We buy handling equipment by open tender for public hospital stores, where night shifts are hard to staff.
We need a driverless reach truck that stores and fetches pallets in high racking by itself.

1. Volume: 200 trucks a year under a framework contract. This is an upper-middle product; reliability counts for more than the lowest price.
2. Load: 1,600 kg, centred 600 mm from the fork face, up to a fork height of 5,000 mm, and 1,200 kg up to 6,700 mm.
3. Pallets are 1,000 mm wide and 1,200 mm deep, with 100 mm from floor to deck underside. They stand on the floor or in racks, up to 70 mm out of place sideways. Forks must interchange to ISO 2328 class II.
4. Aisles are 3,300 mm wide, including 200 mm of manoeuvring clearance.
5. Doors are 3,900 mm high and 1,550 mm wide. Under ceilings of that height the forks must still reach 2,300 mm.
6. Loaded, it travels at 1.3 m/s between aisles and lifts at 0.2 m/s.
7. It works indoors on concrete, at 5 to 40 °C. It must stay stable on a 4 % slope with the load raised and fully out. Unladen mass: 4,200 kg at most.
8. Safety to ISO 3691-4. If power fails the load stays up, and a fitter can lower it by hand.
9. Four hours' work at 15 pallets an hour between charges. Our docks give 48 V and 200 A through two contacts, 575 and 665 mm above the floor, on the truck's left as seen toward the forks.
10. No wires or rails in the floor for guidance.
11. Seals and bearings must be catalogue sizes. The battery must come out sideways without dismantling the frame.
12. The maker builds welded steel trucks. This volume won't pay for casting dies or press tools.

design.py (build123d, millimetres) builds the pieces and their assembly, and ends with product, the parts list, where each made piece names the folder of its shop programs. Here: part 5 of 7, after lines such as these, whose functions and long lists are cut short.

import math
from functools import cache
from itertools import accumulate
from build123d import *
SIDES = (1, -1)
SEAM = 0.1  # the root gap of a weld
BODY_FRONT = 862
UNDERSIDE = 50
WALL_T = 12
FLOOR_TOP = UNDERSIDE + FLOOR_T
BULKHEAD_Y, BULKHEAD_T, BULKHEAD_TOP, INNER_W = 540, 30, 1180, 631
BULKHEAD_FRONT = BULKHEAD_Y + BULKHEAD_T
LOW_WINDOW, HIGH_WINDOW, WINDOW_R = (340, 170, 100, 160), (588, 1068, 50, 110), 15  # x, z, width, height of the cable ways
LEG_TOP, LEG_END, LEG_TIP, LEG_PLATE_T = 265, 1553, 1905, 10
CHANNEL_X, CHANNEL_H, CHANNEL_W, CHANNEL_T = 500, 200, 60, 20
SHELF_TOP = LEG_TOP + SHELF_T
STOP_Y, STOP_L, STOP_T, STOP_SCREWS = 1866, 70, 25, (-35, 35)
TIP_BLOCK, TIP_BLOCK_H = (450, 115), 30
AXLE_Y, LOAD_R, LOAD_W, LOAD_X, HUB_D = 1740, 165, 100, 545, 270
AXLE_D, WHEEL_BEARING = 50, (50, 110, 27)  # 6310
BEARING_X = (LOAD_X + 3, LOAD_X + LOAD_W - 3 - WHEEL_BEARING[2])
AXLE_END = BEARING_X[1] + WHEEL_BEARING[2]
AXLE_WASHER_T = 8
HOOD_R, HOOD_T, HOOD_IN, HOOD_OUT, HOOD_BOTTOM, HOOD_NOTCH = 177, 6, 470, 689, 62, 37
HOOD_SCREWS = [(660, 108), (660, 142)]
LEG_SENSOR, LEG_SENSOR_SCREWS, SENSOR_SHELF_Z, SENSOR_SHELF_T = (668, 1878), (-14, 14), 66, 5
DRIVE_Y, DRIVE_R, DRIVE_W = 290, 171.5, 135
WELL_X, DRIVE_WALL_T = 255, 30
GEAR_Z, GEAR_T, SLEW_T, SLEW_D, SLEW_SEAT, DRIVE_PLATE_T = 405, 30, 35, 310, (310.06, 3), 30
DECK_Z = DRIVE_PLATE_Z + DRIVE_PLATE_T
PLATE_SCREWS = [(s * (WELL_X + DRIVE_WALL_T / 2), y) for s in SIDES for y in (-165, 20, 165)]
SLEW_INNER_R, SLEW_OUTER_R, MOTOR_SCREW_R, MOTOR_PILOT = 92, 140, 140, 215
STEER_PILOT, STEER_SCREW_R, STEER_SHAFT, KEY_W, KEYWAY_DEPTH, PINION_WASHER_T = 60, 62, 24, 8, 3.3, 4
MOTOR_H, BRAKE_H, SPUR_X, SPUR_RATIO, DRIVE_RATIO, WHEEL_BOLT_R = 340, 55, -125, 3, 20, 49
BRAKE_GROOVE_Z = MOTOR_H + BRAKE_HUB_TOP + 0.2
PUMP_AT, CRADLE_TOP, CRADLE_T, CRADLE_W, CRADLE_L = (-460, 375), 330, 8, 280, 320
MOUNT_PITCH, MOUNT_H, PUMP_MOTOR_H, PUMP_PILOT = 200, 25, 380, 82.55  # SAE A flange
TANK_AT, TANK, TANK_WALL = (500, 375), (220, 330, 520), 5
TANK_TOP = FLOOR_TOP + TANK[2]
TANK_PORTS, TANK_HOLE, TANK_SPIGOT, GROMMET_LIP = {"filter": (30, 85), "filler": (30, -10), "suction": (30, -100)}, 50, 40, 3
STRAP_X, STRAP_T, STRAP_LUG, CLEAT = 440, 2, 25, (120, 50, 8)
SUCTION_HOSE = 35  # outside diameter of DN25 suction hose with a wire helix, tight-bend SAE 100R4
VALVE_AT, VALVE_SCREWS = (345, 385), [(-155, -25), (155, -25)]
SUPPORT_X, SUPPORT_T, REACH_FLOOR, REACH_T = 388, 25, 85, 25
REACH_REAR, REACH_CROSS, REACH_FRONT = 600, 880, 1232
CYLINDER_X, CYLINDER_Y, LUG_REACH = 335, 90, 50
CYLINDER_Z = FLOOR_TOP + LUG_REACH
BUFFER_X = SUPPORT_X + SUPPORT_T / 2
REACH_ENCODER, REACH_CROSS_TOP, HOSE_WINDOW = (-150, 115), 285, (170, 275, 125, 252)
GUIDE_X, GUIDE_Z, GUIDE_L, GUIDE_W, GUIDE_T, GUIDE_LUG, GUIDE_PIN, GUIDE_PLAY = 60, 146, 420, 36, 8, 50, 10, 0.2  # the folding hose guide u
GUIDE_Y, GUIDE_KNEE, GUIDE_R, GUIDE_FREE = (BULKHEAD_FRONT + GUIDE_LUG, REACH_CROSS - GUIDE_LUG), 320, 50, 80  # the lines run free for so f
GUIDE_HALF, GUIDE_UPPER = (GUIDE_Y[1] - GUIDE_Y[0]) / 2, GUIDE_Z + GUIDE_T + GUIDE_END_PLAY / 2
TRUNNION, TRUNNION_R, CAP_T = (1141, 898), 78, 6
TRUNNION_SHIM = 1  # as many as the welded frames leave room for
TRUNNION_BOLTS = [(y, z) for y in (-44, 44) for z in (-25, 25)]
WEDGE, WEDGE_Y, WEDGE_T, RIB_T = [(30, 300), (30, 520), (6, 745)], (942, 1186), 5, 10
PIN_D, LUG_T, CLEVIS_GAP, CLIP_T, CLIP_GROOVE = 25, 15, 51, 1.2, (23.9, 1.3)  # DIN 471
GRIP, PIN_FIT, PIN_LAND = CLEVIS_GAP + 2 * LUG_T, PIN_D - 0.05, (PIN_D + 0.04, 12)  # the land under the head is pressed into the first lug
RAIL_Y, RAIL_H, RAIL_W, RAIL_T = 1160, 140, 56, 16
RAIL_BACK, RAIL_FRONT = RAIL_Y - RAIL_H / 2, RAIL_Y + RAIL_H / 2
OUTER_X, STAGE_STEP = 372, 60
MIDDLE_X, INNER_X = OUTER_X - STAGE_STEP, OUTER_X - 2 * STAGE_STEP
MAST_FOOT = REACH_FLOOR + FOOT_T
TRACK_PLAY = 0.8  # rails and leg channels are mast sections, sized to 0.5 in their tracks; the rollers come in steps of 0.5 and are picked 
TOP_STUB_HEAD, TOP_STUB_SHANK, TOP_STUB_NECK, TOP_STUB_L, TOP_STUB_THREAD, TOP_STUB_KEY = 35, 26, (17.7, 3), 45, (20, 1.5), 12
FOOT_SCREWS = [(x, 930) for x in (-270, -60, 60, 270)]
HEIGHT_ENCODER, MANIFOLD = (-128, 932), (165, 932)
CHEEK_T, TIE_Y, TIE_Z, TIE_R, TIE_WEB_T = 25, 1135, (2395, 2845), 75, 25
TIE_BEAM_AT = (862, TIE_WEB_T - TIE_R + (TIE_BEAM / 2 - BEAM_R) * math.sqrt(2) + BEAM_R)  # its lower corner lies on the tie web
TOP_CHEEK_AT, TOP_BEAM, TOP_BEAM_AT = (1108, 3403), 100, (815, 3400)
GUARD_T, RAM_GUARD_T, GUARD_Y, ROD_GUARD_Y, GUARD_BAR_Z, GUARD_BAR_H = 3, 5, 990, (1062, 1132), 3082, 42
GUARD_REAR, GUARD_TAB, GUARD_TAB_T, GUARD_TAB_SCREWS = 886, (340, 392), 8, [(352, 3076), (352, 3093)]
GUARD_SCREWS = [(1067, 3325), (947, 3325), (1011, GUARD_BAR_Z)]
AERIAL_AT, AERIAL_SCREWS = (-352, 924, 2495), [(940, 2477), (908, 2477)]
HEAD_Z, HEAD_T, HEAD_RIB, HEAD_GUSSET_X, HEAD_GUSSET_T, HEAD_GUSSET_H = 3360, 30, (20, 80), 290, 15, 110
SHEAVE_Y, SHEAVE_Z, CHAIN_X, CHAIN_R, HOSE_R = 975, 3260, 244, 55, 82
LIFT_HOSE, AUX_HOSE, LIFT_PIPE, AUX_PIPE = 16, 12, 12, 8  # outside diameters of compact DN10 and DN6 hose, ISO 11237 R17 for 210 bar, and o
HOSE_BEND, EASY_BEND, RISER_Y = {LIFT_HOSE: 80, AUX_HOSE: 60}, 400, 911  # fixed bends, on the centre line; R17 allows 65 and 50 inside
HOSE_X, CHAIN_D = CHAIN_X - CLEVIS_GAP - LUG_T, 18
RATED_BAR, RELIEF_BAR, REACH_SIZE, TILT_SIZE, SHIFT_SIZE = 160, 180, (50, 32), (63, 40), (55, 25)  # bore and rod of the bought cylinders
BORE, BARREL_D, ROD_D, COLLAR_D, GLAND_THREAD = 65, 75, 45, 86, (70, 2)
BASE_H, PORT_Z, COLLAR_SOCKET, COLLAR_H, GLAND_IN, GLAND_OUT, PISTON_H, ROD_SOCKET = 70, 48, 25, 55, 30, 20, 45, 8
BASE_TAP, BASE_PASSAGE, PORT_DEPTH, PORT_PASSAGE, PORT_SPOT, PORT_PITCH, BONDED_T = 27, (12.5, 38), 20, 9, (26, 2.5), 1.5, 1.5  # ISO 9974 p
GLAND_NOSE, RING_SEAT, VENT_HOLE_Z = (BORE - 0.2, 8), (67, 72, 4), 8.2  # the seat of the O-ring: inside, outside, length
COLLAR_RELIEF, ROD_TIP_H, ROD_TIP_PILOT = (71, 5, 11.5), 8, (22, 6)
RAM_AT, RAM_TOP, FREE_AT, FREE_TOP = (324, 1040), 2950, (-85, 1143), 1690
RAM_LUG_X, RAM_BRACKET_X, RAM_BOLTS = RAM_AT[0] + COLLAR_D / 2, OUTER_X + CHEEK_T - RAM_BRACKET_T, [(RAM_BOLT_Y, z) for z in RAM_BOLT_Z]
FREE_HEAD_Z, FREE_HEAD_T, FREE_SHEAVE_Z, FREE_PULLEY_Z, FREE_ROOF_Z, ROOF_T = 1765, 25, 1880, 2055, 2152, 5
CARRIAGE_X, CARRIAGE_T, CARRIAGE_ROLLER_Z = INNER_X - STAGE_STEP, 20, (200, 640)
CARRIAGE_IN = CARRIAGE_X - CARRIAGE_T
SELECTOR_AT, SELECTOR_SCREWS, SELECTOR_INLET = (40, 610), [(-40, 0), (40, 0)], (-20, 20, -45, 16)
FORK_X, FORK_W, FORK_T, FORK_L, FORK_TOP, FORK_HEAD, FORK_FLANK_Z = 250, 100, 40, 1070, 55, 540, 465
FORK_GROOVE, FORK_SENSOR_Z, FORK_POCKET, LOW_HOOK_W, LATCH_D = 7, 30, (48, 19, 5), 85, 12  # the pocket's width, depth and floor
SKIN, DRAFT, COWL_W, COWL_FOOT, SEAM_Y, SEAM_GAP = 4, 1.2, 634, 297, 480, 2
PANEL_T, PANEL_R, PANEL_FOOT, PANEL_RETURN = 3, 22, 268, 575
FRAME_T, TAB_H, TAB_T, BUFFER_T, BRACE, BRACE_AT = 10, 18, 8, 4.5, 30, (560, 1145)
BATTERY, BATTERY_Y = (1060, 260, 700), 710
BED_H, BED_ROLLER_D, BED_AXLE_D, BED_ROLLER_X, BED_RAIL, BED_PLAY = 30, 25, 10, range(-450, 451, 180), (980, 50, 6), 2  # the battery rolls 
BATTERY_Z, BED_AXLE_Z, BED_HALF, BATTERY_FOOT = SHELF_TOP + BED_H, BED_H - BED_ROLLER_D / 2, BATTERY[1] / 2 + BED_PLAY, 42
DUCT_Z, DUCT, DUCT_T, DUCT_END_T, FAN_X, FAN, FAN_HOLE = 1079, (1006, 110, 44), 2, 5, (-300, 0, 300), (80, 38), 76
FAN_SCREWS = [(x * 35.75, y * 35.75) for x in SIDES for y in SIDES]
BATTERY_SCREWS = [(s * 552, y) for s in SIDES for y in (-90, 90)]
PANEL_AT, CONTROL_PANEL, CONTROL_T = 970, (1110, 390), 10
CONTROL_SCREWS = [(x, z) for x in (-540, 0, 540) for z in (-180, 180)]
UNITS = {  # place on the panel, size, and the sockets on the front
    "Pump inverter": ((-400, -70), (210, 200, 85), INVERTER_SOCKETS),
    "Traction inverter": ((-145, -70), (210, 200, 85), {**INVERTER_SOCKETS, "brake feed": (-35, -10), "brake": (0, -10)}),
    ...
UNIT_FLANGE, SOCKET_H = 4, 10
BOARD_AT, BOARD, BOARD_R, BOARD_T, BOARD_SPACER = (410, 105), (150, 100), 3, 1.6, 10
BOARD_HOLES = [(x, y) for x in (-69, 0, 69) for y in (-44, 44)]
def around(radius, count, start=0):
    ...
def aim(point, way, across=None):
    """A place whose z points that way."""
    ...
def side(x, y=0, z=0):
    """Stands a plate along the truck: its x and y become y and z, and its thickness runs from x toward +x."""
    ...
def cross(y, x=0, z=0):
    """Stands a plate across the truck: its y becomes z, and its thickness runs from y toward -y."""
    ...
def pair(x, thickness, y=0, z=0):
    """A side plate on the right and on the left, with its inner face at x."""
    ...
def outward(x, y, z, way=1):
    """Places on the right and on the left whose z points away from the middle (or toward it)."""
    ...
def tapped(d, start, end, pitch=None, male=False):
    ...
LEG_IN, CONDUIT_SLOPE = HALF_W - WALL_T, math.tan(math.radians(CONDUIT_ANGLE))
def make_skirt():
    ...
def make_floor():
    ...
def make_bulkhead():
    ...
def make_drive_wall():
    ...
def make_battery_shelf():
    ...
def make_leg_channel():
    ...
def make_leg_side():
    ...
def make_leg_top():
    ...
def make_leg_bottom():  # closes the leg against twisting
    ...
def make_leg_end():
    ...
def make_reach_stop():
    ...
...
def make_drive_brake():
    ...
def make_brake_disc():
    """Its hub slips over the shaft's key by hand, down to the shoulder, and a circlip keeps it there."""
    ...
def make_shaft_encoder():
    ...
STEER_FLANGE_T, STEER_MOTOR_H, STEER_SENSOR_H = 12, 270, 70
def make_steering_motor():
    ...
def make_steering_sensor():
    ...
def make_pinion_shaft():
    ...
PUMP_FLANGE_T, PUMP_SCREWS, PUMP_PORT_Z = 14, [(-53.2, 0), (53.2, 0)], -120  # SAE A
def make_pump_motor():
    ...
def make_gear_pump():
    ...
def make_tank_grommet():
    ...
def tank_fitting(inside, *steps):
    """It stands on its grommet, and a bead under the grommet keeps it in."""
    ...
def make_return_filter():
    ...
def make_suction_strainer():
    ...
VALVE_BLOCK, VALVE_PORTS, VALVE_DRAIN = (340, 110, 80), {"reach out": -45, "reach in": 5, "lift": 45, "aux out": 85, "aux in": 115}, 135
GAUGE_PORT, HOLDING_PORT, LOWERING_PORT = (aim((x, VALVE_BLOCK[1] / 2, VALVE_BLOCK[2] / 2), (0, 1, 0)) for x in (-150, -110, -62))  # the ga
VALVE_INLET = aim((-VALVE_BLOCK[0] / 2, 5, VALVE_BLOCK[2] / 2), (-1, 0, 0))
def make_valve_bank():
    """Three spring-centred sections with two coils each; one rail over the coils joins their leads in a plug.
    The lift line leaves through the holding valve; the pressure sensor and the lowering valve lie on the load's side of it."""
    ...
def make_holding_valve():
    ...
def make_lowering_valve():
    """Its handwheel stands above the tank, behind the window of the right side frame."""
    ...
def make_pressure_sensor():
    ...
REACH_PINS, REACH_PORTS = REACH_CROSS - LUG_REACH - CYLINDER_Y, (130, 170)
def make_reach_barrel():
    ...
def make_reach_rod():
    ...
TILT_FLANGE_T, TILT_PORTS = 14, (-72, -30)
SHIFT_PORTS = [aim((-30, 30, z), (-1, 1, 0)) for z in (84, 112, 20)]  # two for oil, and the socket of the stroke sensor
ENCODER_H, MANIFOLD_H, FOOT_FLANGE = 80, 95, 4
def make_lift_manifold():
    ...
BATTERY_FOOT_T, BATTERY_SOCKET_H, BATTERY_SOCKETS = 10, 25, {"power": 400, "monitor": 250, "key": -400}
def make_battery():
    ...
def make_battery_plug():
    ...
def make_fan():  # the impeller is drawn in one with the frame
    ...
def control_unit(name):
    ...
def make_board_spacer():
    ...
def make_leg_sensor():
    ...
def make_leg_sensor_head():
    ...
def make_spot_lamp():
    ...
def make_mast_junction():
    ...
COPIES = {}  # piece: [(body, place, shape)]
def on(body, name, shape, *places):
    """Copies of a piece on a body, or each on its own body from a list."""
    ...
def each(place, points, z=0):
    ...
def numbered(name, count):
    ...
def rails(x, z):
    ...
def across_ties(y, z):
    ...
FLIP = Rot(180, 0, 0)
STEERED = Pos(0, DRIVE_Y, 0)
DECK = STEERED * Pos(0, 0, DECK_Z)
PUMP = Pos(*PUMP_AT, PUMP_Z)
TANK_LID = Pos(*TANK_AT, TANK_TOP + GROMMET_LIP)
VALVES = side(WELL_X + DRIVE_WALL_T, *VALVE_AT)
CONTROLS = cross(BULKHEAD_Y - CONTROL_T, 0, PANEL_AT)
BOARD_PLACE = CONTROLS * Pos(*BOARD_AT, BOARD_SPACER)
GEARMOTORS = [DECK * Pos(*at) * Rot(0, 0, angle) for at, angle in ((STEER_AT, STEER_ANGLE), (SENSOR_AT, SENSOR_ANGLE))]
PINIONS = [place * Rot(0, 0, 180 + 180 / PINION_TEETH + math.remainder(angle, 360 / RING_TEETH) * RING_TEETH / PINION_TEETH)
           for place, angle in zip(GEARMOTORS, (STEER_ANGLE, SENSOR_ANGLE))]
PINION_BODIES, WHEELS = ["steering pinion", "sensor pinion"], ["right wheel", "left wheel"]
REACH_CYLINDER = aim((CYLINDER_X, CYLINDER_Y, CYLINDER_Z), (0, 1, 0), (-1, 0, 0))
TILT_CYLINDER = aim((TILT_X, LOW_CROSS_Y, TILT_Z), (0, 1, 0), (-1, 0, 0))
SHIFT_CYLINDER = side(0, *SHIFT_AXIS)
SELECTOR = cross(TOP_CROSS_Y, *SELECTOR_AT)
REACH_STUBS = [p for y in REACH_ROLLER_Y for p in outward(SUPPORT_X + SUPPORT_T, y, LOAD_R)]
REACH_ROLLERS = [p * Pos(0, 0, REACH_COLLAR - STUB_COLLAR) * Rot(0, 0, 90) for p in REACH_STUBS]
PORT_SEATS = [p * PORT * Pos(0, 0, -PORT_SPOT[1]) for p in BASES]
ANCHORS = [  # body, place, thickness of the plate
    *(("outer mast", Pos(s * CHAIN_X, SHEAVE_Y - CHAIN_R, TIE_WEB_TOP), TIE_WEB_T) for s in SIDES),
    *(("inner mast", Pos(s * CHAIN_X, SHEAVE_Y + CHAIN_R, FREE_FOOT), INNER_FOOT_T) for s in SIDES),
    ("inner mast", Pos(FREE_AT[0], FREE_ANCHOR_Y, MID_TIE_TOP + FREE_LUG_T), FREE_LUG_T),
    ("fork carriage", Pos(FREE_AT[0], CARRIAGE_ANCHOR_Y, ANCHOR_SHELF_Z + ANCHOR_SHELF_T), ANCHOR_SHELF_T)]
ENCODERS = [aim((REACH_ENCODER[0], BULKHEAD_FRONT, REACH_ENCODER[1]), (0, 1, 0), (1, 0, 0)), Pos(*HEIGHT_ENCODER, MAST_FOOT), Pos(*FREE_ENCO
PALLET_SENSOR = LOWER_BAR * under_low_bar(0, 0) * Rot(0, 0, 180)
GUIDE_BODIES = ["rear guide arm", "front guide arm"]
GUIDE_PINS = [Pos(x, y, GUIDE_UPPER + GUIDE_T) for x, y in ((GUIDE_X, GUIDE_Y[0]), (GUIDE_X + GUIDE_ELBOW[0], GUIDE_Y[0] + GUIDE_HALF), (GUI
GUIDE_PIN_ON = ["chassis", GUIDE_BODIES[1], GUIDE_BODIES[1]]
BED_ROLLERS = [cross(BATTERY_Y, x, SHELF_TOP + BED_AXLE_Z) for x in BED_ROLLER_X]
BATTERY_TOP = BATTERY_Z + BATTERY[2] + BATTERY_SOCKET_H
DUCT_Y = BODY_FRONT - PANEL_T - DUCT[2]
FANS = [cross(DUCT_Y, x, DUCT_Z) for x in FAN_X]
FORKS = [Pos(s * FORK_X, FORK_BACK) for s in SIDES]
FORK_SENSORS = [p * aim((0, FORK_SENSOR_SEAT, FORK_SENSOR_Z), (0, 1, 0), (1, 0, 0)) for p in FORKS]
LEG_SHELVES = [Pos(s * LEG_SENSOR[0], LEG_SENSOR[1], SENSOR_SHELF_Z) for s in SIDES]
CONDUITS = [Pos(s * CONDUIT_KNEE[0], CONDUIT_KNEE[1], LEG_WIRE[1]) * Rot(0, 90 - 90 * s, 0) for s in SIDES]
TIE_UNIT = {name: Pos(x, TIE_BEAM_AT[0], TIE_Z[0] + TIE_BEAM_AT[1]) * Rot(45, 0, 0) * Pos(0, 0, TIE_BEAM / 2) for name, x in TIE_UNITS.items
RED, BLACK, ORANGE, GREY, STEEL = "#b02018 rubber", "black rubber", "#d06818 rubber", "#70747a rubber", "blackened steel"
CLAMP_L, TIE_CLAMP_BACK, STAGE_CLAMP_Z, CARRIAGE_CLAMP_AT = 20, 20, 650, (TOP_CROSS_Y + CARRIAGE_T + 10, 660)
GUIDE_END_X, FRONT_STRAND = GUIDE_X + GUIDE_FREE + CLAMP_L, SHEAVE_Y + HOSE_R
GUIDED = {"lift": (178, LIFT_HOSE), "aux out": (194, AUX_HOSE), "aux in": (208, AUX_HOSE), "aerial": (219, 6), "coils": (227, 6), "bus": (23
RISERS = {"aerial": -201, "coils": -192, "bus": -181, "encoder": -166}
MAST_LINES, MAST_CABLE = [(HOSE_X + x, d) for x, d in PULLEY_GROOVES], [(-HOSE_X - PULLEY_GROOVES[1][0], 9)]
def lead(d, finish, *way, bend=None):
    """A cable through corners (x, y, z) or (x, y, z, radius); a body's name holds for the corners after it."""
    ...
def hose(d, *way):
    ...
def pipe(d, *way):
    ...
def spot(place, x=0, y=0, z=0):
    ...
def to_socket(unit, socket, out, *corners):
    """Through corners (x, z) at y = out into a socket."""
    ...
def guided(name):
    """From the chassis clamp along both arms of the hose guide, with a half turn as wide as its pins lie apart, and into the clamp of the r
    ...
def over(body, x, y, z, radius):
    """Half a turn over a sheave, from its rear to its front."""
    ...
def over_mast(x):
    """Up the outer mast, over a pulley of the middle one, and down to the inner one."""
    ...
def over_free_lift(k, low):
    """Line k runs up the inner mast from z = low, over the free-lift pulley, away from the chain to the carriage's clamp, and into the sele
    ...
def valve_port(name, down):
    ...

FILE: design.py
def mast_cables():
    x, junction = MAST_CABLE[0][0], TIE_UNIT["junction"] * Rot(-45, 0, 0)
    top, left, right, front = spot(junction, 0, -10, 44), spot(junction, -28, -10, 32), spot(junction, 28, -10, 32), spot(junction, 0, 8, 32)
    height, free = spot(ENCODERS[1], -22, 0, ENCODER_H), spot(ENCODERS[2], -22, 0, ENCODER_H)
    rise, lamp_side, (aerial_x, aerial_y, aerial_z) = RISER_Y, spot(TIE_UNIT["spot"] * Rot(-45, 0, 0), -34, -14, 55), AERIAL_AT
    tilt, shift, pallet = spot(TILT_CYLINDER, -48, 0, TILT_PORTS[0]), SHIFT_CYLINDER * SHIFT_PORTS[2], spot(PALLET_SENSOR, 0, -10, 30)

    def to_mast(name, down, lane):
        """Down the motor bay at (x, y), through the low window toward x = lane, through the hose guide, and up the left of the outer mast."""
        z, turn = GUIDED[name][0], HOSE_WINDOW[0] + 35
        return [(*down, 660), (*down, z), (lane, GUIDE_Y[0], z), *guided(name), (turn, GUIDE_Y[1], z), (turn, rise + 2, z), (RISERS[name], rise + 2, z), (RISERS[name], rise, 400)]

    def to_junction(name):
        return [(RISERS[name], rise, front[2]), (RISERS[name], *front[1:])]

    cables = [
        lead(10, BLACK, *to_socket("Safety controller", "mast", 325, (335, 760), (275, 1025))[::-1], *to_mast("bus", (382, 495), 345), *to_junction("bus")),
        lead(6, BLACK, *to_socket("Board", "coils", 425, (355, 760), (415, 965))[::-1], *to_mast("coils", (345, 526), 345), *to_junction("coils")),
        lead(6, BLACK, *to_socket("Radio switch", "aerial", 360, (290, 760), (295, 1105))[::-1], *to_mast("aerial", (320, 526), 320),
             (RISERS["aerial"], rise, 2390), (aerial_x, aerial_y + 4, 2410), (aerial_x, aerial_y + 4, aerial_z - 22)),
        lead(5, BLACK, "outer mast", right, (right[0] + 40, *right[1:]), (lamp_side[0] - 40, *lamp_side[1:]), lamp_side),
        lead(6, BLACK, "outer mast", left, (-290, *left[1:]), (-310, aerial_y - 4, 2440), (aerial_x, aerial_y - 4, 2440), (aerial_x, aerial_y - 4, aerial_z - 22)),
        lead(6, BLACK, "outer mast", height, (*height[:2], 300), (RISERS["encoder"], rise, 400), *to_junction("encoder")),
        lead(9, BLACK, "outer mast", top, (*top[:2], 2560), (x, rise, 2700), *over_mast(x), (x, FRONT_STRAND, 420), *over_free_lift(0, 420)),
        lead(5, BLACK, "inner mast", free, (*free[:2], 380), (free[0], FRONT_STRAND - 12, 380), (x + 8, FRONT_STRAND - 12, 380), (x + 8, FRONT_STRAND, 560)),
        lead(5, BLACK, "fork carriage", spot(SELECTOR, -20, 60, 50), (20, tilt[1], 670), (132, tilt[1], 520), (132, *tilt[1:]), tilt),
        lead(5, BLACK, "fork carriage", spot(SELECTOR, -50, 52, 42), (-28, 1184, 662), (-28, 1184, 480), "tilt frame", spot(shift, z=80), spot(shift)),
        lead(5, BLACK, "fork carriage", spot(SELECTOR, -50, 52, 18), (-30, 1208, 662), (-30, 1208, 430), "tilt frame", (0, 1252, 350), (0, 1252, 275), (0, 1240, 240), (0, 1240, pallet[2]), pallet),
        lead(1.5, "steel", spot(ENCODERS[0], z=ENCODER_H), "outer mast", (REACH_ENCODER[0], REACH_CROSS, REACH_ENCODER[1])),  # each draw wire runs off a spring drum in its encoder
        lead(1.5, "steel", "outer mast", spot(ENCODERS[1], z=ENCODER_H), "middle mast", (*HEIGHT_ENCODER, HEAD_Z)),
        lead(1.5, "steel", "inner mast", spot(ENCODERS[2], z=ENCODER_H), "free-lift ram", (FREE_AT[0] + GRIP / 2 + 5, FREE_AT[1], FREE_SHEAVE_Z - PIN_D / 2))]
    for s, fork, sensor in zip(SIDES, FORKS, FORK_SENSORS):  # between carriage and fork the lead is a coiled one
        start, flank = spot(SELECTOR, 10 * s, SELECTOR_INLET[3], -CARRIAGE_T - 12), (FORK_W - FORK_GROOVE) / 2
        groove = [(*spot(fork, flank, y, z), *radius) for y, z, *radius in FORK_WAY]
        cables.append(lead(5, BLACK, "fork carriage", start, (*start[:2], 670), "apron", (*groove[0][:2], 610), *groove, spot(sensor, 22, 0, 6)))
    return cables


def oil_lines():
    """Hoses where the ends move or are mounted on rubber, and steel pipes where a fixed run bends tightly."""
    suction, inlet, outlet = spot(TANK_LID, 30, -144, 38), spot(PUMP, 0, -70, PUMP_PORT_Z), spot(PUMP, 62, 0, PUMP_PORT_Z)
    pressure, drain, filtered = spot(VALVES * VALVE_INLET, z=14), spot(VALVES, VALVE_DRAIN, VALVE_BLOCK[1] / 2 + 18, VALVE_BLOCK[2] / 2), spot(TANK_LID, -32, 85, 25)
    (rear, front), lane, feed_x, feed_z = GUIDE_Y, valve_port("lift", 0)[0][0], MAST_LINES[0][0], GUIDED["lift"][0]
    rams = [spot(p, z=BONDED_T + 30) for p in PORT_SEATS]
    ports = [spot(Pos(*MANIFOLD, MAST_FOOT), x, 0, MANIFOLD_H) for x in (22, -22, 0)]
    lines = [
        lead(SUCTION_HOSE, BLACK, suction, (suction[0], 142, suction[2]), (300, 85, suction[2]), (-390, 85, suction[2]), (inlet[0], 150, inlet[2]), inlet),
        hose(LIFT_HOSE, pressure, (pressure[0], 80, pressure[2]), (pressure[0], 80, 555), (-303, 80, 555), (-303, outlet[1], 555), (-303, *outlet[1:]), outlet),
        lead(18, BLACK, drain, (*drain[:2], filtered[2]), filtered, bend=HOSE_BEND[LIFT_HOSE]),
        hose(LIFT_HOSE, *valve_port("lift", feed_z), (lane, rear, feed_z), *guided("lift"), (GUIDE_END_X, front, feed_z)),
        pipe(LIFT_PIPE, "outer mast", (GUIDE_END_X, front, feed_z), (250, front, feed_z), (250, MANIFOLD[1], feed_z), (MANIFOLD[0] + 35, MANIFOLD[1], feed_z)),
        pipe(LIFT_PIPE, "outer mast", ports[0], (*ports[0][:2], 262), (rams[0][0], 926, 262), (rams[0][0], 926, rams[0][2]), rams[0]),
        pipe(LIFT_PIPE, "outer mast", ports[1], (*ports[1][:2], 290), (-90, 950, 290), (rams[1][0], 950, 290), (rams[1][0], 915, rams[1][2]), rams[1]),
        hose(LIFT_HOSE, "outer mast", ports[2], (*ports[2][:2], 330, EASY_BEND), (feed_x, RISER_Y, 520, EASY_BEND), *over_mast(feed_x), (feed_x, FRONT_STRAND, STAGE_CLAMP_Z)),
        pipe(LIFT_PIPE, "inner mast", (feed_x, FRONT_STRAND, STAGE_CLAMP_Z), (feed_x, FRONT_STRAND, 620), (feed_x, 1022, 560), (feed_x, 1022, rams[2][2]), (rams[2][0], 1022, rams[2][2]), rams[2])]
    for name, z in zip(("reach out", "reach in"), REACH_PORTS):
        port = spot(REACH_CYLINDER, 0, 62, z)
        lines.append(hose(AUX_HOSE, *valve_port(name, 274), (*port[:2], port[2] + 42), port))
    for k, name in enumerate(("aux out", "aux in")):
        x, turn, z, low = MAST_LINES[2 - k][0], 262 - 22 * k, GUIDED[name][0], 482 + 18 * k
        lines.append(hose(AUX_HOSE, *valve_port(name, z), (lane, rear, z), *guided(name), (turn, front, z), (turn, 952, z), (turn, 952, 400, EASY_BEND), (x, RISER_Y, 900, EASY_BEND), *over_mast(x),
                          (x, FRONT_STRAND, low), *over_free_lift(k + 1, low)))
    outlets = [spot(SELECTOR, x, -55, 45) for x in (-42, -14, 14, 42)]
    for start, y in zip(outlets, TILT_PORTS):
        port = spot(TILT_CYLINDER, 0, 48, y)
        lines.append(pipe(AUX_PIPE, "fork carriage", start, (*start[:2], 460), (*port[:2], 320), port))
    for start, port in zip(outlets[2:], SHIFT_PORTS):
        lines.append(hose(AUX_HOSE, "fork carriage", start, (*start[:2], 430), "tilt frame", spot(SHIFT_CYLINDER * port, z=80), spot(SHIFT_CYLINDER * port)))
    return lines


def chains():
    """Leaf chains BL644, 98 kN at break; each is drawn as a round line."""
    ends = [[body, spot(at, z=ANCHOR_H)] for body, at, _ in ANCHORS]
    return [*(lead(CHAIN_D, STEEL, *ends[k], *over("middle mast", s * CHAIN_X, SHEAVE_Y, SHEAVE_Z, CHAIN_R), *ends[k + 2]) for k, s in enumerate(SIDES)),
            lead(CHAIN_D, STEEL, *ends[4], *over("free-lift ram", *FREE_AT, FREE_SHEAVE_Z, CHAIN_R), *ends[5])]


# ---- Lists for the product

BODY_PAINT, MAST_PAINT, GLOSS = "#36393f paint", "#24262a paint", "#f2f2ee plastic"
UP, FRONT, REAR, RIGHT, LEFT, DOWN = (0, 0, 1), (0, 1, 0), (0, -1, 0), (1, 0, 0), (-1, 0, 0), (0, 0, -1)
THREADS = {
    "Gland": [tapped(GLAND_THREAD[0], (0, 0, GLAND_NOSE[1] - GLAND_IN), (0, 0, -RING_SEAT[2]), GLAND_THREAD[1], male=True)],
    "Top roller stub": [tapped(TOP_STUB_THREAD[0], (0, 0, TOP_STUB_L), (0, 0, TOP_STUB_SHANK + TOP_STUB_NECK[1]), TOP_STUB_THREAD[1], male=True)],
    "Cylinder collar": [tapped(GLAND_THREAD[0], (0, 0, COLLAR_H - COLLAR_SOCKET - RING_SEAT[2]), (0, 0, COLLAR_RELIEF[2]), GLAND_THREAD[1])]}


def made(material, finish, *names):
    return {name: {"folder": name.lower().replace(" ", "_").replace("-", "_"), "material": material, "finish": finish, **({"threads": THREADS[name]} if name in THREADS else {})} for name in names}


def bought(what, grams, finish="steel", material="steel", *threads, **more):
    return {"bought": what, "grams": grams, "finish": finish, "material": material, **({"threads": list(threads)} if threads else {}), **more}


def taps(d, points, z, depth):
    """Tapped holes along z; depth is negative downward."""
    return [tapped(d, (*p, z), (*p, z + depth)) for p in points]


def tap_at(place, d, depth, pitch=None):
    """A tapped hole that enters at a place, against its z."""
    return tapped(d, spot(place), spot(place, z=-depth), pitch)


def copies(*names):
    """(name of the copy, body, place, shape) for pieces, or for single copies named with their number."""
    found = []
    for name in names:
        piece, number = (name, None) if name in COPIES else name.rsplit("-", 1)
        found += [(f"{piece}-{k + 1}", *copy) for k, copy in enumerate(COPIES[piece]) if number in (None, str(k + 1))]
    return found


@cache
def room(copy):
    _, _, place, shape = copies(copy)[0]
    return (place * shape).bounding_box(optimal=False)


def join(how, piece, *others):
    """Joins each copy of a piece to the copies of the others that lie against it on its body."""
    def near(a, b):
        return all(p < q + 1 and r < s + 1 for p, s, r, q in zip(room(a).min, room(a).max, room(b).min, room(b).max))
    return [[a, b, how] for a, body, *_ in copies(piece) for b, other, *_ in copies(*others) if body == other and near(a, b)]


def put(way, travel, *names):
    """One step for each copy. It comes from a fixed way, from its own side ("side"), or along an axis of its own ("z", "-z", "-y")."""
    steps = []
    for name, _, place, _ in copies(*names):
        own = {"z": UP, "-z": DOWN, "-y": REAR}
        start = (place * Pos(*own[way])).position - place.position if way in own else Vector(math.copysign(1, room(name).center().X), 0, 0) if way == "side" else Vector(way)
        steps.append({"put": [name], "from": [round(v, 4) for v in start], "travel": travel})
    return steps


def screw_in(*names, then=()):
    """Screws and nuts, each along its own axis and then by further moves; those of a piece that point one way go in one step."""
    steps = []
    for name in names:
        ways = {}
        for step in put("z", round(copies(name)[0][3].bounding_box().size.Z) + 2, name):
            ways.setdefault(tuple(step["from"]), {**step, "put": []})["put"] += step["put"]
        steps += ways.values()
    return [{"put": step["put"], "path": [[v * step["travel"] for v in step["from"]], *map(list, then)]} for step in steps] if then else steps


def unit(way, travel, *names):
    """The parts of bought units, each unit in one step."""
    return [{**step, "put": [c[0] for c in parts]} for step, parts in zip(put(way, travel, names[0]), zip(*(copies(name) for name in names)))]


def first(*names):
    return [{"put": [c[0] for c in copies(*names)]}]


def group(name, steps, *path):
    """Built aside, then put in by these moves, listed from its place outward."""
    return [{"group": name, "steps": steps}, {"put": [f"@{name}"], "path": [list(move) for move in path]}]


def carried(names, *path):
    return [{"put": names, "path": [list(move) for move in path]}]


def cylinder_steps(k, barrel, rod, lugs, vent, *piston):
    """The building of lift cylinder k; vent is what closes its collar's cross hole, and piston what goes on the foot of its rod."""
    def own(*names):
        return [f"{name}-{k}" for name in names]
    return [*first(*own("Cylinder base")), *put(UP, 20, barrel), *put(UP, 40, *own("Cylinder collar")), *put("side", 60, *lugs),
            *group(f"piston {k}", [*first(rod), *put(UP, 10, *own("Rod tip")), *piston, *screw_in(*own("Piston screw"))], (0, 0, 2600)),
            *group(f"gland {k}", [*first(*own("Gland")), *({"put": [name], "in_place": "opened"} for name in own("Rod seal", "Wiper", "Gland ring"))], (0, 0, 500)), *vent]


def anchor_steps(*numbers):
    """Chain anchors, each with the nut that sets its length."""
    return [step for k in numbers for step in group(f"anchor {k}", [*first(f"Chain anchor-{k}"), *put("z", ANCHOR_STUD + 20, f"Setting nut-{k}")], (0, 0, ANCHOR_STUD + 5))]


def anchor_nuts(numbers, aside):
    """The two nuts under each anchor's plate; they come from the side, below the end of the stud."""
    return [step for k in numbers for name, done in (("Anchor nut", 0), ("Anchor lock nut", HEX[16][2]))
            for step in carried([f"{name}-{k}"], (0, 0, ANCHORS[k - 1][2] + done - ANCHOR_STUD - 1), aside)]


def hinge(name, on, moves, place, axis="z", **more):
    way = (place * Pos(0, 0, 1)).position - place.position if axis == "z" else axis
    return {"name": name, "type": "hinge", "on": on, "moves": moves, "at": list(place.position), "axis": [round(v, 6) for v in way], **more}


def oil(bore, rod_d=0, count=1):
    """What cylinders give at the rated pressure and at the relief valve's; their valves hold the load."""
    area = count * math.pi / 4 * (bore ** 2 - rod_d ** 2)
    return {"rated": round(area * RATED_BAR / 10), "peak": round(area * RELIEF_BAR / 10), "brake": True}


def slide(name, on, moves, at, axis, low, high, **more):
    return {"name": name, "type": "slide", "on": on, "moves": moves, "at": list(at), "axis": list(axis), "range": [low, high], **more}


if __name__ == "__main__":
    assembly = Compound(children=[
        *on("chassis", "Bulkhead", make_bulkhead(), cross(BULKHEAD_FRONT)),  # Bulkhead
        *on("chassis", "Floor", make_floor(), Pos(0, 0, UNDERSIDE)),  # Floor

        *on("chassis", "Skirt", make_skirt(), Pos()),  # Skirt
        *on("chassis", "Drive wall", make_drive_wall(), *pair(WELL_X, DRIVE_WALL_T)),  # Drive wall
        *on("chassis", "Leg channel", make_leg_channel(), *(aim((s * CHANNEL_X, BULKHEAD_FRONT, LOAD_R), (0, 1, 0), (0, 0, -s)) for s in SIDES)),  # Leg channel
        *on("chassis", "Leg side", make_leg_side(), *pair(LEG_IN, WALL_T)),  # Leg side
        *on("chassis", "Leg top", make_leg_top(), *(Pos(x, 0, LEG_TOP - LEG_PLATE_T) for x in (CHANNEL_X, -LEG_IN))),  # Leg top
        *on("chassis", "Leg bottom", make_leg_bottom(), *(Pos(x, 0, LEG_TOP - CHANNEL_H) for x in (CHANNEL_X, -LEG_IN))),  # Leg bottom
        *on("chassis", "Leg end", make_leg_end(), cross(LEG_END + LEG_PLATE_T), cross(LEG_END) * Rot(0, 180, 0)),  # Leg end
        *on("chassis", "Stub axle", make_stub_axle(), *outward(CHANNEL_X, AXLE_Y, LOAD_R)),  # Stub axle
        *on("chassis", "Battery shelf", make_battery_shelf(), Pos(0, 0, LEG_TOP)),  # Battery shelf
        *on("chassis", "Cylinder lug", make_cylinder_lug(), *(side(CYLINDER_X + x, CYLINDER_Y, CYLINDER_Z) for x in (-GRIP / 2, CLEVIS_GAP / 2))),  # Cylinder lug
        *on("chassis", "Pump cradle", make_pump_cradle(), Pos(*PUMP_AT, CRADLE_TOP)),  # Pump cradle
        *on("chassis", "Tank cleat", make_tank_cleat(), *(side(TANK_AT[0] + x, TANK_AT[1], FLOOR_TOP) for x in (TANK[0] / 2, -TANK[0] / 2 - CLEAT[2]))),  # Tank cleat
        *on("chassis", "Side frame", make_side_frame(), *(flank(s) * side(-FRAME_T * (s > 0) - s * SKIN) for s in SIDES)),  # Side frame
        *on("chassis", "Front frame", make_front_frame(), cross(BODY_FRONT - PANEL_T)),  # Front frame
        *on("chassis", "Frame brace", make_frame_brace(), *(aim((s * BRACE_AT[0], BULKHEAD_FRONT, BRACE_AT[1]), (0, 1, 0), (1, 0, 0)) for s in SIDES)),  # Frame brace
        *on("chassis", "Cover tab", make_cover_tab(), *(p * Pos(0, 0, -SKIN - TAB_T - SEAM) for p in (COWL_SCREW_PLACES[-1], *(LID * q for q in LID_SCREW_PLACES)))),  # Cover tab
        *on("chassis", "Neck plate", make_neck_plate(), Pos(0, SEAM_Y, BULKHEAD_TOP)),  # Neck plate
        *on("chassis", "Anti-tip block", make_anti_tip_block(), *(Pos(s * TIP_BLOCK[0], TIP_BLOCK[1], UNDERSIDE - TIP_BLOCK_H) for s in SIDES)),  # Anti-tip block
        *on("chassis", "Anti-tip bolt", screw(BOLT, 16, 55), *(Pos(s * TIP_BLOCK[0], TIP_BLOCK[1], FLOOR_TOP) for s in SIDES)),  # Anti-tip bolt
        *on("chassis", "Reach stop", make_reach_stop(), *pair(CHANNEL_X - CHANNEL_T - STOP_T, STOP_T, STOP_Y, LOAD_R)),  # Reach stop
        *on("chassis", "Reach stop screw", screw(CAP, 12, 40), *(p for z in STOP_SCREWS for p in outward(CHANNEL_X - CHANNEL_T - STOP_T, STOP_Y, LOAD_R + z, -1))),  # Reach stop screw
        *on("chassis", "Reach buffer", rubber_mount(REACH_REAR - BULKHEAD_FRONT, False), *(aim((s * BUFFER_X, BULKHEAD_FRONT, LOAD_R), (0, 1, 0)) for s in SIDES)),  # Reach buffer
        *on("chassis", "Bumper", make_bumper(), Pos()),  # Bumper
        *on("chassis", "Bumper screw", screw(BUTTON, 5, 12), *BUMPER_SCREWS),  # Bumper screw

        *on(WHEELS, "Wheel hub", make_wheel_hub(), *outward(LOAD_X, AXLE_Y, LOAD_R)),  # Wheel hub
        *on(WHEELS, "Load tyre", make_load_tyre(), *outward(LOAD_X, AXLE_Y, LOAD_R)),  # Load tyre
        *on(2 * WHEELS, "Wheel bearing outer", make_wheel_bearing_outer(), *(p for x in BEARING_X for p in outward(x, AXLE_Y, LOAD_R))),  # Wheel bearing outer
        *on("chassis", "Wheel bearing inner", make_wheel_bearing_inner(), *(p for x in BEARING_X for p in outward(x, AXLE_Y, LOAD_R))),  # Wheel bearing inner
        *on("chassis", "Bearing spacer", make_bearing_spacer(), *outward(BEARING_X[0] + WHEEL_BEARING[2], AXLE_Y, LOAD_R)),  # Bearing spacer
        *on("chassis", "Axle washer", make_axle_washer(), *outward(AXLE_END, AXLE_Y, LOAD_R)),  # Axle washer
        *on("chassis", "Axle bolt", screw(BOLT, 16, 35), *outward(AXLE_END + AXLE_WASHER_T, AXLE_Y, LOAD_R)),  # Axle bolt
        *on("chassis", "Hood", make_hood(), Pos(0, AXLE_Y, LOAD_R)),  # Hood
        *on("chassis", "Left hood", make_left_hood(), Pos(0, AXLE_Y, LOAD_R)),  # Left hood
        *on("chassis", "Hood cheek", make_hood_cheek(), *pair(HOOD_OUT - HOOD_T, HOOD_T, AXLE_Y, LOAD_R)),  # Hood cheek
        *on("chassis", "Hood segment", make_hood_segment(), *pair(HOOD_IN - HOOD_T, HOOD_T, AXLE_Y, LOAD_R)),  # Hood segment
        *on("chassis", "Sensor shelf", make_sensor_shelf(), *LEG_SHELVES),  # Sensor shelf
        *on("chassis", "Lead conduit", make_lead_conduit(), *CONDUITS),  # Lead conduit
        *on("chassis", "Leg sensor", make_leg_sensor(), *(p * Pos(0, 0, SENSOR_SHELF_T) for p in LEG_SHELVES)),  # Leg sensor
        *on("chassis", "Leg sensor head", make_leg_sensor_head(), *(p * Pos(0, 0, SENSOR_SHELF_T) for p in LEG_SHELVES)),  # Leg sensor head
        *on("chassis", "Leg sensor screw", screw(CAP, 4, 12), *(p * Pos(0, y) * FLIP for p in LEG_SHELVES for y in LEG_SENSOR_SCREWS)),  # Leg sensor screw
        *on("chassis", "Hood screw", screw(BUTTON, 6, 16), *(cross(LEG_END, s * x, z) for s in SIDES for x, z in HOOD_SCREWS)),  # Hood screw

        *on("chassis", "Drive plate", make_drive_plate(), DECK * Rot(0, 180, 0)),  # Drive plate
        *on("chassis", "Drive plate screw", screw(CAP, 12, 55), *each(DECK, PLATE_SCREWS)),  # Drive plate screw
        *on("chassis", "Slewing outer", make_slewing_outer(), STEERED * Pos(0, 0, GEAR_Z + GEAR_T)),  # Slewing outer
        *on("chassis", "Slewing screw", screw(CAP, 12, 55), *each(DECK, around(SLEW_OUTER_R, 6))),  # Slewing screw
        *on("swivel", "Slewing inner", make_slewing_inner(), STEERED * Pos(0, 0, GEAR_Z + GEAR_T)),  # Slewing inner
        *on("swivel", "Ring gear", make_ring_gear(), STEERED * Pos(0, 0, GEAR_Z)),  # Ring gear
        *on("swivel", "Ring gear screw", screw(CAP, 10, 80), *each(STEERED, around(SLEW_INNER_R, 8), GEAR_Z + GEAR_T + SLEW_T - 5)),  # Ring gear screw
        *on("swivel", "Gear case", make_gear_case(), STEERED),  # Gear case
        *on("drive rotor", "Input pinion", make_input_pinion(), STEERED),  # Input pinion
        *on("countershaft", "Countershaft", make_countershaft(), STEERED * Pos(SPUR_X, 0)),  # Countershaft
        *on("drive wheel", "Wheel shaft", make_wheel_shaft(), STEERED * AXLE),  # Wheel shaft
        *on("drive wheel", "Drive rim", make_drive_rim(), STEERED * AXLE),  # Drive rim
        *on("drive wheel", "Drive tyre", make_drive_tyre(), STEERED * AXLE * Pos(0, 0, -DRIVE_W / 2)),  # Drive tyre
        *on("drive wheel", "Wheel bolt", screw(BOLT, 12, 30), *each(STEERED * AXLE, around(WHEEL_BOLT_R, 5), WHEEL_FLANGE[1] + WHEEL_DISC)),  # Wheel bolt
        *on("chassis", "Drive motor", make_drive_motor(), DECK),  # Drive motor
        *on("chassis", "Drive motor shield", make_drive_motor_shield(), DECK),  # Drive motor shield
        *on("drive rotor", "Drive rotor", make_drive_rotor(), DECK),  # Drive rotor
        *on("chassis", "Drive motor screw", screw(CAP, 10, 35), *each(DECK, around(MOTOR_SCREW_R, 4, 45), MOTOR_LUG_T)),  # Drive motor screw
        *on("chassis", "Drive brake", make_drive_brake(), DECK * Pos(0, 0, MOTOR_H)),  # Drive brake
        *on("drive rotor", "Brake disc", make_brake_disc(), DECK * Pos(0, 0, MOTOR_H)),  # Brake disc
        *on("drive rotor", "Brake clip", make_pin_clip(), DECK * Pos(0, 0, BRAKE_GROOVE_Z + 0.05)),  # Brake clip
        *on("chassis", "Brake screw", screw(CAP, 8, 70), *each(DECK, around(BRAKE_SCREW_R, 3, 90), MOTOR_H + BRAKE_H)),  # Brake screw
        *on("chassis", "Shaft encoder", make_shaft_encoder(), DECK * Pos(0, 0, MOTOR_H + BRAKE_H)),  # Shaft encoder
        *on("chassis", "Shaft encoder screw", screw(CAP, 4, 12), *each(DECK, SHAFT_ENCODER_SCREWS, MOTOR_H + BRAKE_H + 4)),  # Shaft encoder screw
        *on("chassis", "Steering motor", make_steering_motor(), GEARMOTORS[0]),  # Steering motor
        *on("steering pinion", "Steering shaft", make_pinion_shaft(), PINIONS[0]),  # Steering shaft
        *on("chassis", "Steering sensor", make_steering_sensor(), GEARMOTORS[1]),  # Steering sensor
        *on("sensor pinion", "Sensor shaft", make_pinion_shaft(), PINIONS[1]),  # Sensor shaft
        *on("chassis", "Gearmotor screw", screw(CAP, 8, 30), *(p for at in GEARMOTORS for p in each(at, STEER_SCREWS, STEER_FLANGE_T))),  # Gearmotor screw
        *on(PINION_BODIES, "Pinion", make_pinion(), *(p * Pos(0, 0, GEAR_Z - DECK_Z) for p in PINIONS)),  # Pinion
        *on(PINION_BODIES, "Pinion washer", make_pinion_washer(), *(p * Pos(0, 0, GEAR_Z - DECK_Z) * FLIP for p in PINIONS)),  # Pinion washer
        *on(PINION_BODIES, "Pinion bolt", screw(BOLT, 8, 20), *(p * Pos(0, 0, GEAR_Z - DECK_Z - PINION_WASHER_T) * FLIP for p in PINIONS)),  # Pinion bolt

        *on("chassis", "Rubber mount", rubber_mount(MOUNT_H, True), *each(PUMP, MOUNTS, -MOUNT_H)),  # Rubber mount
        *on("chassis", "Pump motor", make_pump_motor(), PUMP),  # Pump motor
        *on("chassis", "Pump motor shield", end_shield(PUMP_MOTOR_H), PUMP),  # Pump motor shield
        *on("chassis", "Pump motor screw", screw(CAP, 8, 25), *each(PUMP, MOUNTS, PUMP_FLANGE_T)),  # Pump motor screw
        *on("chassis", "Gear pump", make_gear_pump(), PUMP),  # Gear pump
        *on("chassis", "Gear pump screw", screw(CAP, 10, 30), *each(PUMP * FLIP, PUMP_SCREWS, PUMP_FLANGE_T)),  # Gear pump screw
        *on("chassis", "Oil tank", make_oil_tank(), Pos(*TANK_AT, FLOOR_TOP)),  # Oil tank
        *on("chassis", "Tank grommet", make_tank_grommet(), *each(TANK_LID, TANK_PORTS.values())),  # Tank grommet
        *on("chassis", "Return filter", make_return_filter(), TANK_LID * Pos(*TANK_PORTS["filter"])),  # Return filter
        *on("chassis", "Filler cap", tank_fitting(60, (46, 0, 20), (62, 20, 44)), TANK_LID * Pos(*TANK_PORTS["filler"])),  # Filler cap
        *on("chassis", "Suction strainer", make_suction_strainer(), TANK_LID * Pos(*TANK_PORTS["suction"])),  # Suction strainer
        *on("chassis", "Tank strap", make_tank_strap(), Pos(STRAP_X, 0)),  # Tank strap
        *on("chassis", "Strap screw", screw(CAP, 8, 16), Pos(STRAP_X, TANK_AT[1] - TANK[1] / 2 - STRAP_LUG, FLOOR_TOP + STRAP_T), cross(BULKHEAD_Y - STRAP_T, STRAP_X, TANK_TOP + STRAP_LUG)),  # Strap screw
        *on("chassis", "Valve bank", make_valve_bank(), VALVES),  # Valve bank
        *on("chassis", "Valve bank screw", screw(CAP, 10, 100), *each(VALVES, VALVE_SCREWS, VALVE_BLOCK[2])),  # Valve bank screw
        *on("chassis", "Pressure sensor", make_pressure_sensor(), VALVES * GAUGE_PORT),  # Pressure sensor
        *on("chassis", "Holding valve", make_holding_valve(), VALVES * HOLDING_PORT),  # Holding valve
        *on("chassis", "Lowering valve", make_lowering_valve(), VALVES * LOWERING_PORT),  # Lowering valve
        *on("reach cylinder", "Reach barrel", make_reach_barrel(), REACH_CYLINDER),  # Reach barrel
        *on("reach rod", "Reach rod", make_reach_rod(), REACH_CYLINDER),  # Reach rod

        *on("chassis", "Battery rail", make_battery_rail(), *(cross(BATTERY_Y + y, 0, SHELF_TOP) for y in (-BED_HALF, BED_HALF + BED_RAIL[2]))),  # Battery rail
        *on("chassis", "Battery stop", make_battery_stop(), side(-BATTERY[0] / 2 - BATTERY_FOOT - FRAME_T, BATTERY_Y, SHELF_TOP)),  # Battery stop
        *on("chassis", "Bed axle", make_bed_axle(), *BED_ROLLERS),  # Bed axle
        *on(numbered("bed roller", len(BED_ROLLERS)), "Bed roller", make_bed_roller(), *BED_ROLLERS),  # Bed roller
        *on("chassis", "Battery", make_battery(), Pos(0, BATTERY_Y, BATTERY_Z)),  # Battery
        *on("chassis", "Battery block", make_battery_block(), *(cross(BATTERY_Y, x, SHELF_TOP + BED_H / 2) for x, y in BATTERY_SCREWS if y > 0)),  # Battery block
        *on("chassis", "Battery screw", screw(CAP, 12, 60), *each(Pos(0, BATTERY_Y, BATTERY_Z), BATTERY_SCREWS, BATTERY_FOOT_T)),  # Battery screw
        *on("chassis", "Battery plug", make_battery_plug(), Pos(BATTERY_SOCKETS["power"], BATTERY_Y, BATTERY_TOP)),  # Battery plug
        *on("chassis", "Edge guard", make_edge_guard(), *(cross(BULKHEAD_FRONT, s * HIGH_WINDOW[0], HIGH_WINDOW[1]) for s in SIDES)),  # Edge guard
        *on("chassis", "Fan duct", make_fan_duct(), Pos(0, DUCT_Y, DUCT_Z)),  # Fan duct
        *on("chassis", "Duct end", make_duct_end(), *pair(DUCT[0] / 2, DUCT_END_T, DUCT_Y, DUCT_Z)),  # Duct end
        *on("chassis", "Fan", make_fan(), *FANS),  # Fan
        *on("chassis", "Fan screw", screw(CAP, 4, 45), *(p for at in FANS for p in each(at, FAN_SCREWS, FAN[1]))),  # Fan screw
        *on("chassis", "Control panel", make_control_panel(), CONTROLS * Pos(0, 0, -CONTROL_T)),  # Control panel
        *on("chassis", "Control panel screw", screw(CAP, 8, 25), *each(CONTROLS, CONTROL_SCREWS)),  # Control panel screw
        *on("chassis", "Pump inverter", control_unit("Pump inverter"), CONTROLS * Pos(*UNITS["Pump inverter"][0])),  # Pump inverter
        *on("chassis", "Traction inverter", control_unit("Traction inverter"), CONTROLS * Pos(*UNITS["Traction inverter"][0])),  # Traction inverter
        *on("chassis", "Steering controller", control_unit("Steering controller"), CONTROLS * Pos(*UNITS["Steering controller"][0])),  # Steering controller
        *on("chassis", "Main contactor", control_unit("Main contactor"), CONTROLS * Pos(*UNITS["Main contactor"][0])),  # Main contactor
        *on("chassis", "Precharge unit", control_unit("Precharge unit"), CONTROLS * Pos(*UNITS["Precharge unit"][0])),  # Precharge unit
        *on("chassis", "Charge contactor", control_unit("Charge contactor"), CONTROLS * Pos(*UNITS["Charge contactor"][0])),  # Charge contactor
        *on("chassis", "Main fuse", control_unit("Main fuse"), CONTROLS * Pos(*UNITS["Main fuse"][0])),  # Main fuse
        *on("chassis", "Branch fuses", control_unit("Branch fuses"), CONTROLS * Pos(*UNITS["Branch fuses"][0])),  # Branch fuses
        *on("chassis", "Inverter fuses", control_unit("Inverter fuses"), CONTROLS * Pos(*UNITS["Inverter fuses"][0])),  # Inverter fuses
        *on("chassis", "Converter", control_unit("Converter"), CONTROLS * Pos(*UNITS["Converter"][0])),  # Converter
        *on("chassis", "Computer", control_unit("Computer"), CONTROLS * Pos(*UNITS["Computer"][0])),  # Computer
        *on("chassis", "Radio switch", control_unit("Radio switch"), CONTROLS * Pos(*UNITS["Radio switch"][0])),  # Radio switch
        *on("chassis", "Safety controller", control_unit("Safety controller"), CONTROLS * Pos(*UNITS["Safety controller"][0])),  # Safety controller
        *on("chassis", "Safety relay", control_unit("Safety relay"), CONTROLS * Pos(*UNITS["Safety relay"][0])),  # Safety relay
        *on("chassis", "Horn", control_unit("Horn"), CONTROLS * Pos(*UNITS["Horn"][0])),  # Horn
        *on("chassis", "Unit screw", screw(CAP, 5, 12), *each(CONTROLS, UNIT_SCREWS, UNIT_FLANGE)),  # Unit screw
        *on("chassis", "Board spacer", make_board_spacer(), *each(BOARD_PLACE, BOARD_HOLES, -BOARD_SPACER)),  # Board spacer
        *on("chassis", "Valve driver board", make_valve_driver_board(), BOARD_PLACE),  # Valve driver board
        *on("chassis", "Board screw", screw(CAP, 3, 6), *each(BOARD_PLACE, BOARD_HOLES, BOARD_T)),  # Board screw

        *on("outer mast", "Reach floor", make_reach_floor(), Pos(0, 0, REACH_FLOOR - REACH_T)),  # Reach floor
        *on("outer mast", "Reach rear tie", make_reach_rear_tie(), Pos(0, REACH_REAR + 10, REACH_FLOOR - REACH_T)),  # Reach rear tie
        *on("outer mast", "Reach cross plate", make_reach_cross_plate(), cross(REACH_CROSS + REACH_T)),  # Reach cross plate
        *on("outer mast", "Mast support", make_mast_support(), *pair(SUPPORT_X, SUPPORT_T)),  # Mast support
        *on("outer mast", "Support rib", make_support_rib(), *(cross(y + RIB_T * (s > 0), s * (SUPPORT_X + SUPPORT_T)) * Rot(0, 90 - 90 * s, 0) for s in SIDES for y in (WEDGE_Y[0] - RIB_T, WEDGE_Y[1]))),  # Support rib
        *on("outer mast", "Support wedge", make_support_wedge(), *(cross(WEDGE_Y[s > 0], s * (SUPPORT_X + SUPPORT_T)) * Rot(0, 90 - 90 * s, 0) for s in SIDES)),  # Support wedge
        *on("outer mast", "Cylinder lug", make_cylinder_lug(), *(side(CYLINDER_X + x, REACH_CROSS - LUG_REACH, CYLINDER_Z) * Rot(0, 0, 90) for x in (-GRIP / 2, CLEVIS_GAP / 2))),  # Cylinder lug
        *on("outer mast", "Reach stub", make_reach_stub(), *REACH_STUBS),  # Reach stub
        *on("outer mast", "Reach roller hub", make_roller_hub(), *REACH_ROLLERS),  # Reach roller hub
        *on(numbered("reach roller", 4), "Reach roller", roller_ring(CHANNEL_H - 2 * CHANNEL_T - TRACK_PLAY, 66), *REACH_ROLLERS),  # Reach roller
        *on("outer mast", "Trunnion cap", make_trunnion_cap(), *outward(SUPPORT_X + SUPPORT_T, *TRUNNION)),  # Trunnion cap
        *on("outer mast", "Trunnion shim", make_trunnion_shim(), *outward(SUPPORT_X - TRUNNION_SHIM, *TRUNNION)),  # Trunnion shim
        *on("outer mast", "Trunnion bolt", screw(BOLT, 12, 45), *(p for at in outward(SUPPORT_X + SUPPORT_T + CAP_T, *TRUNNION) for p in each(at, TRUNNION_BOLTS))),  # Trunnion bolt
        *on("outer mast", "Mast foot bolt", screw(CAP, 16, 50), *each(Pos(), FOOT_SCREWS, MAST_FOOT)),  # Mast foot bolt
        *on(["chassis", "outer mast"], "Guide lug", make_guide_lug(), Pos(GUIDE_X, GUIDE_Y[0], GUIDE_UPPER), Pos(GUIDE_X, GUIDE_Y[1], GUIDE_Z) * Rot(0, 0, 180)),  # Guide lug
        *on(GUIDE_BODIES, "Guide arm", make_guide_arm(), Pos(GUIDE_X, GUIDE_Y[0], GUIDE_Z), GUIDE_PINS[2] * FLIP),  # Guide arm
        *on(GUIDE_PIN_ON, "Guide pin", make_guide_pin(), *GUIDE_PINS),  # Guide pin
        *on(GUIDE_PIN_ON, "Guide clip", make_guide_clip(), *(p * Pos(0, 0, -GUIDE_GRIP - GUIDE_CLIP[2]) for p in GUIDE_PINS)),  # Guide clip

        *on("outer mast", "Mast foot", make_mast_foot(), Pos(0, 0, REACH_FLOOR)),  # Mast foot
        *on("outer mast", "Outer rail", make_outer_rail(), *rails(OUTER_X, MAST_FOOT)),  # Outer rail
        *on("outer mast", "Ram guard", make_ram_guard(), *(Pos(s * (OUTER_X - RAM_GUARD_T / 2), (RAIL_BACK + GUARD_Y) / 2, MAST_FOOT) for s in SIDES)),  # Ram guard
        *on("outer mast", "Trunnion pad", make_trunnion_pad(), *outward(OUTER_X, *TRUNNION)),  # Trunnion pad
        *on("outer mast", "Tie cheek", make_tie_cheek(), side(OUTER_X, TIE_Y, TIE_Z[0]), *pair(OUTER_X, CHEEK_T, TIE_Y, TIE_Z[1])),  # Tie cheek
        *on("outer mast", "Aerial cheek", make_aerial_cheek(), side(-OUTER_X - CHEEK_T, TIE_Y, TIE_Z[0])),  # Aerial cheek

        *on("outer mast", "Top cheek", make_top_cheek(), *pair(OUTER_X, CHEEK_T, *TOP_CHEEK_AT)),  # Top cheek
        *on("outer mast", "Tie web", make_tie_web(), *(Pos(0, 0, z - TIE_R) for z in TIE_Z)),  # Tie web
        *on("outer mast", "Sensor beam", make_sensor_beam(), across_ties(TIE_BEAM_AT[0], TIE_Z[0] + TIE_BEAM_AT[1])),  # Sensor beam
        *on("outer mast", "Tie beam", make_tie_beam(), across_ties(TIE_BEAM_AT[0], TIE_Z[1] + TIE_BEAM_AT[1])),  # Tie beam
        *on("outer mast", "Top beam", make_top_beam(), across_ties(*TOP_BEAM_AT)),  # Top beam
        *on("outer mast", "Guard bar", make_guard_bar(), *pair(OUTER_X, CHEEK_T, 0, GUARD_BAR_Z)),  # Guard bar
        *on("outer mast", "Guard tab", make_guard_tab(), cross(GUARD_REAR + GUARD_T + GUARD_TAB_T, 0, GUARD_BAR_Z), cross(GUARD_REAR + GUARD_T, 0, GUARD_BAR_Z) * Rot(0, 180, 0)),  # Guard tab
        *on("outer mast", "Rod guard", make_rod_guard(), *(Pos(s * (RAM_BRACKET_X + RAM_GUARD_T / 2), sum(ROD_GUARD_Y) / 2, TIE_Z[1] + TIE_R) for s in SIDES)),  # Rod guard
        *on("outer mast", "Sheave guard", make_sheave_guard(), Pos(OUTER_X + CHEEK_T, 0)),  # Sheave guard
        *on("outer mast", "Left sheave guard", make_left_sheave_guard(), Pos(-OUTER_X - CHEEK_T, 0)),  # Left sheave guard
        *on("outer mast", "Guard screw", screw(BUTTON, 6, 16), *(p for at in GUARD_SCREWS for p in outward(OUTER_X + CHEEK_T + GUARD_T, *at)), *(cross(GUARD_REAR, s * x, z) for s in SIDES for x, z in GUARD_TAB_SCREWS)),  # Guard screw
        *on("outer mast", "Stage stop", make_stage_stop(), *(Pos(s * (CARRIAGE_IN + MIDDLE_X) / 2, RAIL_Y, MAST_FOOT) for s in SIDES)),  # Stage stop
        *on("outer mast", "Aerial bracket", make_aerial_bracket(), Pos(*AERIAL_AT)),  # Aerial bracket
        *on("outer mast", "Aerial screw", screw(BUTTON, 6, 16), *(outward(OUTER_X + CHEEK_T + GUARD_T, *at)[1] for at in AERIAL_SCREWS)),  # Aerial screw
        *on("outer mast", "Aerial foot", ring((16, -22, 0), (44, 0, 22), (26, 22, 50), (36, 50, 82), (42, 82, 108)), Pos(*AERIAL_AT)),  # Aerial foot
        *on("outer mast", "Aerial", ring((42, 108, 198)), Pos(*AERIAL_AT)),  # Aerial
        *on("outer mast", "Aerial nut", nut(16), Pos(*AERIAL_AT) * FLIP * Pos(0, 0, GUARD_T)),  # Aerial nut
        *on("outer mast", "Spot lamp", make_spot_lamp(), TIE_UNIT["spot"]),  # Spot lamp
        *on("outer mast", "Mast junction", make_mast_junction(), TIE_UNIT["junction"]),  # Mast junction
        *on("outer mast", "Tie unit screw", screw(CAP, 5, 12), *(at * Pos(x, 0, FOOT_FLANGE) for at in TIE_UNIT.values() for x in TIE_UNIT_SCREWS)),  # Tie unit screw
        *on("outer mast", "Lift manifold", make_lift_manifold(), Pos(*MANIFOLD, MAST_FOOT)),  # Lift manifold
